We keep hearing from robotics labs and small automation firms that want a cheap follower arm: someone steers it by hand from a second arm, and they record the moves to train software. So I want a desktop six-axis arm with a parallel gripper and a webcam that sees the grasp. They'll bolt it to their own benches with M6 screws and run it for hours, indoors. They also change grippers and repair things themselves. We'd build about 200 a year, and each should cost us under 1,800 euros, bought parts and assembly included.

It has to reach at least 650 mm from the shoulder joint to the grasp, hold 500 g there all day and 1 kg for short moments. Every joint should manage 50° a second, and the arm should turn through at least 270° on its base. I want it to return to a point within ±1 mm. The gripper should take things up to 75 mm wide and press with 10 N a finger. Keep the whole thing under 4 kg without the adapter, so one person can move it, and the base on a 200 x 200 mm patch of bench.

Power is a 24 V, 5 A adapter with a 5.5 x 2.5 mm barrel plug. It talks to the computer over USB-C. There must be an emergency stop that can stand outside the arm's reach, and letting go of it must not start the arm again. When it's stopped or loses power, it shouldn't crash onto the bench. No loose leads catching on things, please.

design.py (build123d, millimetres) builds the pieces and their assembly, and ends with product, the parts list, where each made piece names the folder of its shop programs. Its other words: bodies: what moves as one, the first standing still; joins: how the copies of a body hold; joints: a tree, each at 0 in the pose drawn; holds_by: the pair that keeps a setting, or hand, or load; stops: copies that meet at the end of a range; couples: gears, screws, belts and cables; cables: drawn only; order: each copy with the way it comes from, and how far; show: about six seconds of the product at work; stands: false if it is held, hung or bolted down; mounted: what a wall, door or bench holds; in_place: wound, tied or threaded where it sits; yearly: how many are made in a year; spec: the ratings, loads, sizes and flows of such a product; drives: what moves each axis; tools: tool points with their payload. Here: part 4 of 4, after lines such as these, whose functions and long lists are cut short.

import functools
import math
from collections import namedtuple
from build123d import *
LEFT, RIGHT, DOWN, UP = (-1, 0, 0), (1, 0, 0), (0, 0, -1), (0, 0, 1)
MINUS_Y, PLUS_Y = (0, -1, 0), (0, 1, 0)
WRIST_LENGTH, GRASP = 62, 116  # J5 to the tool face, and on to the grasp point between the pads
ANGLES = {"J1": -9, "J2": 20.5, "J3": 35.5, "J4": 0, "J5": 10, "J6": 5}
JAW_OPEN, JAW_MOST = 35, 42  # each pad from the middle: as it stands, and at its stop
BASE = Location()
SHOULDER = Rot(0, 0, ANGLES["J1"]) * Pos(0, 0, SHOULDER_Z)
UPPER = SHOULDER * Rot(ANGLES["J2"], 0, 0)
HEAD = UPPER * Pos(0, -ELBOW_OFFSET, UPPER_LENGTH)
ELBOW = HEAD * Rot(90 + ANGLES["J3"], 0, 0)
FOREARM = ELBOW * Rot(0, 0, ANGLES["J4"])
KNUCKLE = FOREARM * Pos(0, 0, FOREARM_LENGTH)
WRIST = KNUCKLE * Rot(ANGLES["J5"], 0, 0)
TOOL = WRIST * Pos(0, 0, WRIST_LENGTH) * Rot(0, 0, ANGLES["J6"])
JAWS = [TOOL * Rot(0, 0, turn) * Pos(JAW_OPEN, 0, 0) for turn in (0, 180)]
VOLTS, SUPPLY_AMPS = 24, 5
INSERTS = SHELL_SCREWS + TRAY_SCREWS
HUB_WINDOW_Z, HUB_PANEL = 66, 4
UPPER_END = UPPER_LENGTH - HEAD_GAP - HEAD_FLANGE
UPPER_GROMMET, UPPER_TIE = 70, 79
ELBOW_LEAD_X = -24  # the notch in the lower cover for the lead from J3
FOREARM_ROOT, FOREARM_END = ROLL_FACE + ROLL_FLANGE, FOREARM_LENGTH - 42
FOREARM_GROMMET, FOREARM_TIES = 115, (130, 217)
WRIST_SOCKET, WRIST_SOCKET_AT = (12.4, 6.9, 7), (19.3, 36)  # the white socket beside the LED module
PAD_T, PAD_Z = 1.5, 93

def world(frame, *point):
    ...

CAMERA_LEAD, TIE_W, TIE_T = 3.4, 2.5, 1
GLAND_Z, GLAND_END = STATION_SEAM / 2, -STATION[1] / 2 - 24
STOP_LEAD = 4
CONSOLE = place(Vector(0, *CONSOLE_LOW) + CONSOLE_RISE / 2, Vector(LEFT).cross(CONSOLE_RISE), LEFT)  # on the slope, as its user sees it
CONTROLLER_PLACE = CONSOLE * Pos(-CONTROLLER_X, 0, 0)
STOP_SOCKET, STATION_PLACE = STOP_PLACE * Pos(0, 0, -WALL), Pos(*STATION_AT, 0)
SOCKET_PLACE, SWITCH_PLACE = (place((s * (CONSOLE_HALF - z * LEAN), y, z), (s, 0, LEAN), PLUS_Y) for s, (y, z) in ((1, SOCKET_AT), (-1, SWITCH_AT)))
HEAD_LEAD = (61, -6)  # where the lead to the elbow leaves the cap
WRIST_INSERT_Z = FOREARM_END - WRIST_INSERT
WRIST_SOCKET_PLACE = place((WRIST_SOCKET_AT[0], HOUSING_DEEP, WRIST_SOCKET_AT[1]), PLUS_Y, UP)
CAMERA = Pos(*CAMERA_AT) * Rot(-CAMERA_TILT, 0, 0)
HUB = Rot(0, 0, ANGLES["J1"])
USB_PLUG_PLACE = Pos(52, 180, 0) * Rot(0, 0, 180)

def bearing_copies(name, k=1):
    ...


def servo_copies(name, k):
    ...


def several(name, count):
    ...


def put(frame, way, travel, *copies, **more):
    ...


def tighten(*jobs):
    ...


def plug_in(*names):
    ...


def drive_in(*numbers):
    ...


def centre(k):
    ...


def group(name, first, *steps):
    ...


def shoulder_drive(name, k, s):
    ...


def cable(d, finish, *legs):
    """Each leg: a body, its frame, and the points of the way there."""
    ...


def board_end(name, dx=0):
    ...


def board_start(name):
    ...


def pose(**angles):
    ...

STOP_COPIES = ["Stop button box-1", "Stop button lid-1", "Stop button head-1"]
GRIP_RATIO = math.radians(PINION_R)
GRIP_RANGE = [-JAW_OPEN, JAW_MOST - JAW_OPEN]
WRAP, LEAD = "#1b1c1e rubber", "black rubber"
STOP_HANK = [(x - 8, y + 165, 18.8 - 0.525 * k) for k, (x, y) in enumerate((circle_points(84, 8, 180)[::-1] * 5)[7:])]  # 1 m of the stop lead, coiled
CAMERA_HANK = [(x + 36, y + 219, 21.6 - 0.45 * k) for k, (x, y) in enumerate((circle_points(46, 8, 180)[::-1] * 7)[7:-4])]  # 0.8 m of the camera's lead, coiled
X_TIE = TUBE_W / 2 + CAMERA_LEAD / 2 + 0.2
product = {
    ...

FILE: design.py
    "tools": [{"on": "Crossbar-1", "at": world(TOOL, 0, 0, GRASP), "payload_kg": 0.5}],
    # Supply: adapter, 24 V 5 A -> barrel socket -> board (supply) -> rocker switch (switch) -> 5 A slow fuse in a holder -> surge diode to ground.
    # 5 V 0.5 A rail: converter on the board -> blocking diode -> controller (controller lead: the RS-485 transceiver's UART, the start line and two sense lines, all at 3.3 V).
    # 24 V servo rail: relay on the board. Each servo holds its own driver and encoder, and limits what it takes from the bus to BUS_AMPS.
    # With every drive at its peak that is 4.83 A, 4.38 of it through the arm bus and its 5 A plugs; logic, coil and LED module add 0.08.
    # Stop: the button opens the relay's coil (stop), and so cuts every drive; so does pulling its plug. With its 1.2 m lead uncoiled, it stands outside the arm's reach.
    # The relay holds itself on from the servo rail, so it stays off when the button is released, until a key on the controller sends a start pulse.
    # The controller senses the button and the rail: it ends its program at a stop, and won't start if the rail has stayed live.
    # Servos of this kind have no brake: the dropped relay puts a resistor across their rail, and the arm sinks slowly against its own motors.
    # Base bus: J1. Arm bus: J2 right -> J2 left -> J3 -> J4 -> J5 -> J6 -> LED module and gripper.
    # Camera: 5 V 0.2 A from the computer, through its own 2 m USB lead. Uncoiled, that follows J1 and J2 with the computer outside the arm's reach.
    # A bus lead has four cores, 0.5 mm2 for power, and comes finished: its plug passes every hole on its way, or it lies in an open notch.
    # Each loop lasts for its joint's whole range, and the board's leads let its tray down by 45 mm.
    # No two unlike leads share a plug: the supply's has two ways, the switch's three and the buses' four; stop and controller have a smaller series.
    "cables": [
        cable(3.6, LEAD, ("base", SOCKET_PLACE, (0, 0, 20), (1, -3, 26)), ("base", BASE, (84, 70, 36), (87, 88, 22), (86, 104, 8), (78, 122, 2.7), (60, 160, 1.8))),
        *[cable(1.8, colour, ("base", SOCKET_PLACE, (0, -2 - dx, -18.5), (0, -2.5 - dx, -26)),
                ("base", BASE, (13 + dx / 2, 51, 49 - dx), (14 + dx, 31, 50 - dx), (23 + 1.5 * dx, 17, 43), (28 + 1.2 * dx, 25, 34.5), (27.5 + dx, 38, 34.5)), board_end("supply", dx))
          for colour, dx in (("red plastic", -2), ("black plastic", 2))],
        *[cable(1.8, "red plastic", ("base", SWITCH_PLACE, (x, 0, -20), (x, -1.5, -27)), ("base", BASE, (-12 + dx, 68 + 1.5 * dx, 34), (dx, 52, 38), (-2 + dx, 33, 33), (7 + dx, 25, 31 - dx), (15.5 + 1.5 * dx, 30, 37), (15 + 2 * dx, 41, 35)), board_end("switch", 2 * dx))
          for x, dx in ((-7, -2), (0, 2))],
        *[cable(1.3, "yellow plastic", ("base", STOP_SOCKET, (0, y, -10), (0, y, -16)), ("base", BASE, (-34 + y / 2, 45, 44), (-37 + y / 2, 44, 33), (-39 + y / 2, 58, 31), (-35 + y / 2, 71, 37), (-30 + y / 2, 79, 35)), board_end("stop", y / 2.2))
          for y in (-2.7, 2.7)],
        cable(STOP_LEAD, LEAD, ("base", STOP_SOCKET, (0, 0, 35), (0, 0, 44)), ("base", BASE, (-36, 128.5, 80), (-44, 143, 46), *STOP_HANK, (-49, 196, 3), (-27, 219, 7), (-4, 232, 12)), ("base", STATION_PLACE, (0, GLAND_END, GLAND_Z))),
        cable(3.6, "grey plastic", ("base", CONTROLLER_PLACE, (0, 0, 0), (0, 0, -12)), ("base", BASE, (6.5, 49.5, 43), (11, 35.5, 42.5), (25, 31, 44), (38, 42, 40), (39.5, 60, 36.5), (31, 75, 38)), board_end("controller")),
        cable(3.4, LEAD, board_start("base bus"), ("base", BASE, (-20, 36.5, 36.5), (-16.5, 24.5, 35), (-19, 19, 21), (-31, 32.5, 11), (-43, 37, 18), (-52, 29, 29), (-54, 14, 33), (-51, 4, 33.4))),
        cable(4, LEAD, board_start("arm bus"), ("base", BASE, (-5.5, 45.5, 42), (-9.5, 40.5, 55.5), (-21, 29, 60), (-34, 0, 59), (-24, -24, 60), (0, -34, 61)),
              ("shoulder", HUB, (24, -24, 62), (34, 0, 63), (27.5, 25.5, 65), (11.5, 31, HUB_WINDOW_Z), (-0.5, 19.5, 65.5), (0, 7, 68), (0, -1.5, 80), (0, -1, 103)),
              ("shoulder", SHOULDER, (1, 6, -62), (10, 22, -51), (28, 29, -49), (44, 28, -48), (54, 23, -41))),
        cable(4, LEAD, ("shoulder", SHOULDER, (40, 23, -40), (30, 28.5, -41), (0, 30, -44), (-30, 28.5, -41), (-40, 23, -40))),
        cable(4.5, WRAP, ("shoulder", SHOULDER, (-54, 23, -39), (-44, 28, -35), (-29.5, 28, -33), (-19.5, 28.5, -23.5), (-17, 39.5, -5.5)),
              ("upper arm", UPPER, (-21, 54, 14), (-25, 46, 47), (-31.5, 18, 66.5), (-15, 0, UPPER_GROMMET), (-2, -0.5, 77), (3.5, 0.5, 100), (0, 0, UPPER_END - 30), (1, 0, UPPER_END + 9)),
              ("upper arm", HEAD, (5, 55, -8), (8, 51, -1))),
        cable(3.4, LEAD, ("upper arm", HEAD, (-8, 51, 1), (-15, 58, 1), (-26.5, *HEAD_LEAD), (-33, 59, -18), (-33, 56, -45), (-32, 41, -70), (-30, 15, -79)),
              ("elbow", ELBOW, (-28, -49, 43), (-25, -32, 36.5), (ELBOW_LEAD_X, -17, 35.5), (-22.5, -6.5, 35.5), (-17, 0, 35.5))),
        cable(5.5, WRAP, ("elbow", ELBOW, (-17, 0, 45.5), (-31, 0, 46.5), (-41, -3, 54), (-46, -12, 75)),
              ("forearm", FOREARM, (-49, -35.5, 91.5), (-43.5, -41, 114.5), (-37, -30.5, 126.5), (-32.5, -17, 127), (-27, -6, 119), (-15, 0, FOREARM_GROMMET), (0.5, 3, 121.5), (8, 3, 148), (3, 2, WRIST_INSERT_Z), (4, 1, FOREARM_END)), ("forearm", KNUCKLE, (4, 0, -31))),
        cable(5.5, WRAP, ("forearm", KNUCKLE, (-6, -1, -32), (-7, -15, -37.5), (-16, -28, -41.5), (-31, -34, -40), (-44, -31, -31)),
              ("wrist", WRIST, (-50, -23, -14), (-49, -12, 0), (-44, -4, 11), (-35.5, -0.5, 20), (-31.5, 0, 29), (-30.5, 0, 35))),
        cable(1.6, LEAD, ("wrist", WRIST, (17, -2, 37), (21, 3, 36.5)), ("wrist", WRIST * WRIST_SOCKET_PLACE, (0, 0, 1 - WRIST_SOCKET[2]))),
        cable(1.6, LEAD, ("wrist", WRIST * WRIST_SOCKET_PLACE, (0, 0, 4)), ("wrist", WRIST, (23, 26, 33), (21, 31, 29), (15, 32, 28), (10, 28, 32), (11, 24, 38))),
        cable(3.4, LEAD, ("wrist", WRIST, (-30.5, -5, 47), (-31, -17, 47), (-32, -44, 44), (-42, -70, 41)),
              ("hand", TOOL, (-66, -74, -18), (-88, -64, -15), (-100, -45, -8), (-98, -24, 0), (-87, -7, 11), (-73, 0, 19.5), (-62, 0, 24), (-45, 0, 21), (-27, 0, 18))),
        cable(CAMERA_LEAD, LEAD, ("camera", TOOL * CAMERA, (18, 4, 1), (20, 3, -9)), ("wrist", WRIST, (27, 54, 76), (34, 32, 53), (35, 0, 26), (30, -40, 2)),
              ("forearm", FOREARM, (24, -71, 264), (19, -63, 240), (23, -33, 232), (24, -9, 227), (X_TIE, 0, FOREARM_TIES[1] - 1.5), (X_TIE + 0.5, 0, 205), (X_TIE + 0.5, 0, 142), (X_TIE, 0, FOREARM_TIES[0]), (25, 11, 118), (38, 38, 114)),
              ("elbow", ELBOW, (52, 49, 105), (63, 42, 91), (64, 20, 64), (56, -8, 25)),
              ("upper arm", HEAD, (46, 25, -23), (37, 37, -25), (29, 47, -38)),
              ("upper arm", UPPER, (20, 0, 210), (X_TIE, 0, 170), (X_TIE + 0.5, 0, 90), (X_TIE, 0, UPPER_TIE), (20.5, 8, 66), (12, 23, 54)),
              ("shoulder", SHOULDER, (-3, 52, 26), (-10, 80, -30)), ("base", BASE, (24, 118, 75), (16, 160, 42), (12, 198, 24), *CAMERA_HANK, (57, 200, 2)), ("base", USB_PLUG_PLACE, (0, 0, 3.25))),
    ],
    "order": [
        {"put": ["Base plate-1"]},
        put(BASE, UP, 60, *servo_copies("Medium", 1)), *tighten("J1 servo"), *plug_in("J1"),
        put(BASE, UP, 20, *several("Post", 4)), *tighten("post feet"),
        group("turntable", ["Bearing mount-1"], put(BASE, DOWN, 20, *bearing_copies("Yaw")), put(BASE, DOWN, 10, "Outer clamp-1"), *tighten("outer clamp"),
              put(BASE, UP, 60, "Turntable hub-1"), put(BASE, DOWN, 45, "Inner clamp-1"), *tighten("inner clamp"), put(HUB, PLUS_Y, 8, "Hub grommet-1"),
              put(BASE, UP, 12, *several("Dowel", 4)), put(BASE, DOWN, 5, "Horn shim-1")),
        put(BASE, UP, 50, "@turntable"), *tighten("mount", "J1 horn"),
        group("console", ["Base shell-1"], put(BASE, DOWN, 15, *several("Brass insert", len(INSERTS))),
              put(CONSOLE, UP, 20, "Controller-1", "Controller screen-1"), *tighten("controller"),
              put(CONSOLE, DOWN, 14, "Stop socket-1"), put(CONSOLE, UP, 12, "Stop socket nut-1"),
              put(BASE, RIGHT, 25, "Power socket-1", "Power socket contacts-1"), put(BASE, LEFT, 18, "Power socket nut-1"), put(BASE, LEFT, 25, "Power switch-1")),
        put(BASE, UP, 115, "@console"), *tighten("shell"),
        group("tray", ["Board tray-1"], put(BASE, UP, 20, *several("Board spacer", 4)), put(BASE, UP, 20, "Power board-1"), *tighten("board")),
        put(BASE, DOWN, 40, "@tray"), *tighten("tray"),
        group("left root plate", ["Root plate-1"], centre(1)), group("right root plate", ["Root plate-2"], centre(2)),
        shoulder_drive("left", 1, -1), put(BASE, UP, 40, "@left drive"), shoulder_drive("right", 2, 1), put(BASE, UP, 110, "@right drive"), *tighten("bracket feet"),
        *plug_in("J2 right in", "J2 right out", "J2 left in"),
        group("elbow idler", ["Elbow idler-1"], put(HEAD, RIGHT, 10, *bearing_copies("Elbow"))),
        # The lead in each tube is drawn in from the tube's far end. Its tail hangs out of the root while cuff or sleeve slide on, and is then led out by the side hole.
        group("upper arm", ["Upper tube-1"], put(UPPER, UP, 35, "Head block-1"), *tighten("head block"), put(UPPER, UP, 40, "Cable bush-1"),
              put(UPPER, LEFT, 10, "Head plate-1"), *tighten("left head plate"), *drive_in(5, 6), put(UPPER, RIGHT, 50, *servo_copies("Medium", 2)), *tighten("left J3 servo"),
              put(UPPER, RIGHT, 10, "Head plate-2"), *tighten("right head plate"), *drive_in(7, 8), *tighten("right J3 servo"),
              put(UPPER, LEFT, 10, "@elbow idler"), put(UPPER, DOWN, 260, "Head cuff-1"), *tighten("cuff"), *plug_in("J3 in", "J3 out"),
              put(UPPER, UP, 45, "Head cap-1"), *tighten("cap"), put(UPPER, LEFT, 10, "Grommet-1"), put(UPPER, DOWN, 45, "Root insert-1"), *tighten("root insert")),
        put(UPPER, UP, 50, "@upper arm"), *drive_in(1, 2, 3, 4), *tighten("root"), *plug_in("J2 left out"),
        put(SHOULDER, PLUS_Y, 70, "Shoulder back cover-1"), *tighten("back cover"), put(SHOULDER, MINUS_Y, 60, "Shoulder front cover-1"), *tighten("front cover"),
        group("roll bearing", ["Roll carrier-1"], put(ELBOW, DOWN, 15, *bearing_copies("Roll")[:2]), put(ELBOW, UP, 15, "Roll hub-1"), put(ELBOW, DOWN, 10, "Roll washer-1"), put(ELBOW, DOWN, 10, "Roll spacer-1")),
        group("elbow", ["Elbow fork-1"], put(ELBOW, UP, 15, *servo_copies("Small", 1)), put(ELBOW, UP, 15, "Standoff-1"), *tighten("J4 servo"),
              put(ELBOW, UP, 15, "@roll bearing"), *tighten("carrier", "J4 horn")),
        put(ELBOW, UP, 45, "@elbow"), centre(3), *tighten("J3 horn"), *plug_in("J4 in"),
        group("wrist idler", ["Wrist idler-1"], put(WRIST, RIGHT, 10, *bearing_copies("Wrist"))),
        group("wrist drive", servo_copies("Small", 2), *plug_in("J5 in", "J5 out")),
        group("forearm", ["Forearm tube-1"], put(FOREARM, UP, 30, "Wrist insert-1"), put(FOREARM, LEFT, 10, "Wrist plate-1"), *tighten("left wrist plate"),
              put(FOREARM, RIGHT, 40, "@wrist drive"), *tighten("left J5 servo"),
              put(FOREARM, RIGHT, 10, "Wrist plate-2"), *tighten("right wrist plate", "right J5 servo"), put(FOREARM, LEFT, 10, "@wrist idler"),
              put(FOREARM, DOWN, 215, "Wrist sleeve-1"), *tighten("wrist sleeve"), put(FOREARM, LEFT, 10, "Grommet-2"), put(FOREARM, DOWN, 55, "Forearm sleeve-1")),
        put(FOREARM, UP, 45, "@forearm"), *tighten("forearm root", "forearm sleeve"), *plug_in("J4 out"),
        put(ELBOW, PLUS_Y, 30, "Elbow upper cover-1"), put(ELBOW, MINUS_Y, 25, "Elbow lower cover-1"), *tighten("elbow covers"),
        group("wrist", ["Wrist fork-1"], put(WRIST, UP, 15, *servo_copies("Small", 3)), *tighten("J6 servo")),
        put(WRIST, UP, 35, "@wrist"), centre(4), *tighten("J5 horn"), *plug_in("J6 in", "J6 LED"),
        group("wrist cover", ["Wrist upper cover-1"], put(WRIST, PLUS_Y, 15, "LED module-1", "LED matrix-1", "LED mask-1"), *tighten("LED"),
              put(WRIST, PLUS_Y, 10, "Wrist socket-1"), *plug_in("LED", "LED link")),
        put(WRIST, PLUS_Y, 25, "@wrist cover"), put(WRIST, MINUS_Y, 25, "Wrist lower cover-1"), *tighten("wrist cheeks", "wrist ends"),
        group("tool flange", ["Tool flange-1"], centre(5)), put(TOOL, UP, 10, "@tool flange"), *tighten("J6 horn"),
        group("gripper drive", servo_copies("Mini", 1), put(TOOL, UP, 10, "Pinion-1"), *tighten("pinion"), *plug_in("gripper")),
        group("slide", ["Rail bar-1"], put(TOOL, UP, 15, "Rail-1"), *tighten("rail"), *[put(frame, RIGHT, 45, f"Carriage-{k}") for k, frame in enumerate(JAWS, 1)],
              put(TOOL, UP, 25, *several("Jaw", 2)), *tighten("right jaw carriage", "left jaw carriage"), put(TOOL, DOWN, 10, *several("Rack", 2)), *tighten("right jaw rack", "left jaw rack")),
        *[group(f"finger {k}", [f"Finger-{k}"], put(frame, LEFT, 10, f"Pad-{k}")) for k, frame in enumerate(JAWS, 1)],
        group("camera", ["Camera bracket-1"], put(TOOL * CAMERA, UP, 25, "Camera hinge-1", "Camera-1", "Camera glass-1"), *tighten("camera")),
        # Shoulders on the jaws set the racks parallel and apart. The slide floats sideways in the crossbar, and both racks centre it on the pinion before its end screws are tightened.
        group("gripper", ["Crossbar-1"], put(TOOL, UP, 15, *several("Rail insert", 2)), put(TOOL, UP, 50, "@gripper drive"), *tighten("gripper servo"),
              put(TOOL, UP, 25, "@slide"), *tighten("rail ends"), put(TOOL, UP, 45, "@finger 1"), put(TOOL, UP, 45, "@finger 2"), *tighten("right jaw finger", "left jaw finger"),
              put(TOOL, PLUS_Y, 20, "@camera"), *tighten("camera bracket")),
        put(TOOL, UP, 20, "@gripper"), *tighten("gripper"), *plug_in("J6 out"),
        {"put": several("Cable tie", 3), "in_place": "tied"},
        put(BASE, UP, 20, "Knob spacer-1"), put(BASE, UP, 20, "Clamp knob-1"), put(BASE, RIGHT, 15, "Power plug-1"), put(BASE, UP, 20, "Camera plug-1"),
        put(CONSOLE, UP, 15, "Stop plug-1"), put(BASE, UP, 20, *STOP_COPIES),
    ],
    "show": [
        {"light": True, "seconds": 0.3},
        {"move": {"grip": -20 / GRIP_RATIO}, "seconds": 0.6},
        {"move": pose(J1=25, J2=-15, J3=5, J4=60, J5=-30, J6=-60), "seconds": 1.3},
        {"move": pose(J1=95, J2=15, J3=-25, J4=-45, J5=50, J6=110), "seconds": 1.5},
        {"move": pose(J1=70, J2=30, J3=10, J4=0, J5=50, J6=0), "seconds": 1},
        {"move": {"grip": GRIP_RANGE[1] / GRIP_RATIO}, "seconds": 0.6},
        {"move": pose(J1=30, J2=0, J3=15, J5=20), "seconds": 0.8},
        {"move": {**pose(**ANGLES), "grip": 0}, "seconds": 0.8},
    ],
    "stands": False,
    "mounted": ["Base plate-1", "Clamp knob-1"],  # four M6 screws into the table; the three plain ones are the user's
    "spec": {
        "grams": 3200 + 100 + 150,  # the arm, the camera with its bracket, and the stop button with its plug
        "volts": VOLTS, "watts": VOLTS * SUPPLY_AMPS,
        "loads": [{"on": f"Finger-{k}", "newtons": 5, "way": list(DOWN), "at": world(frame, PAD_T, 0, GRASP)} for k, frame in enumerate(JAWS, 1)],  # the peak payload of 1 kg
        "work": [{"drive": "grip", "by": "motor", "out": "right jaw", "travel": JAW_MOST, "newtons": 10, "rated": 400}],
    },
}
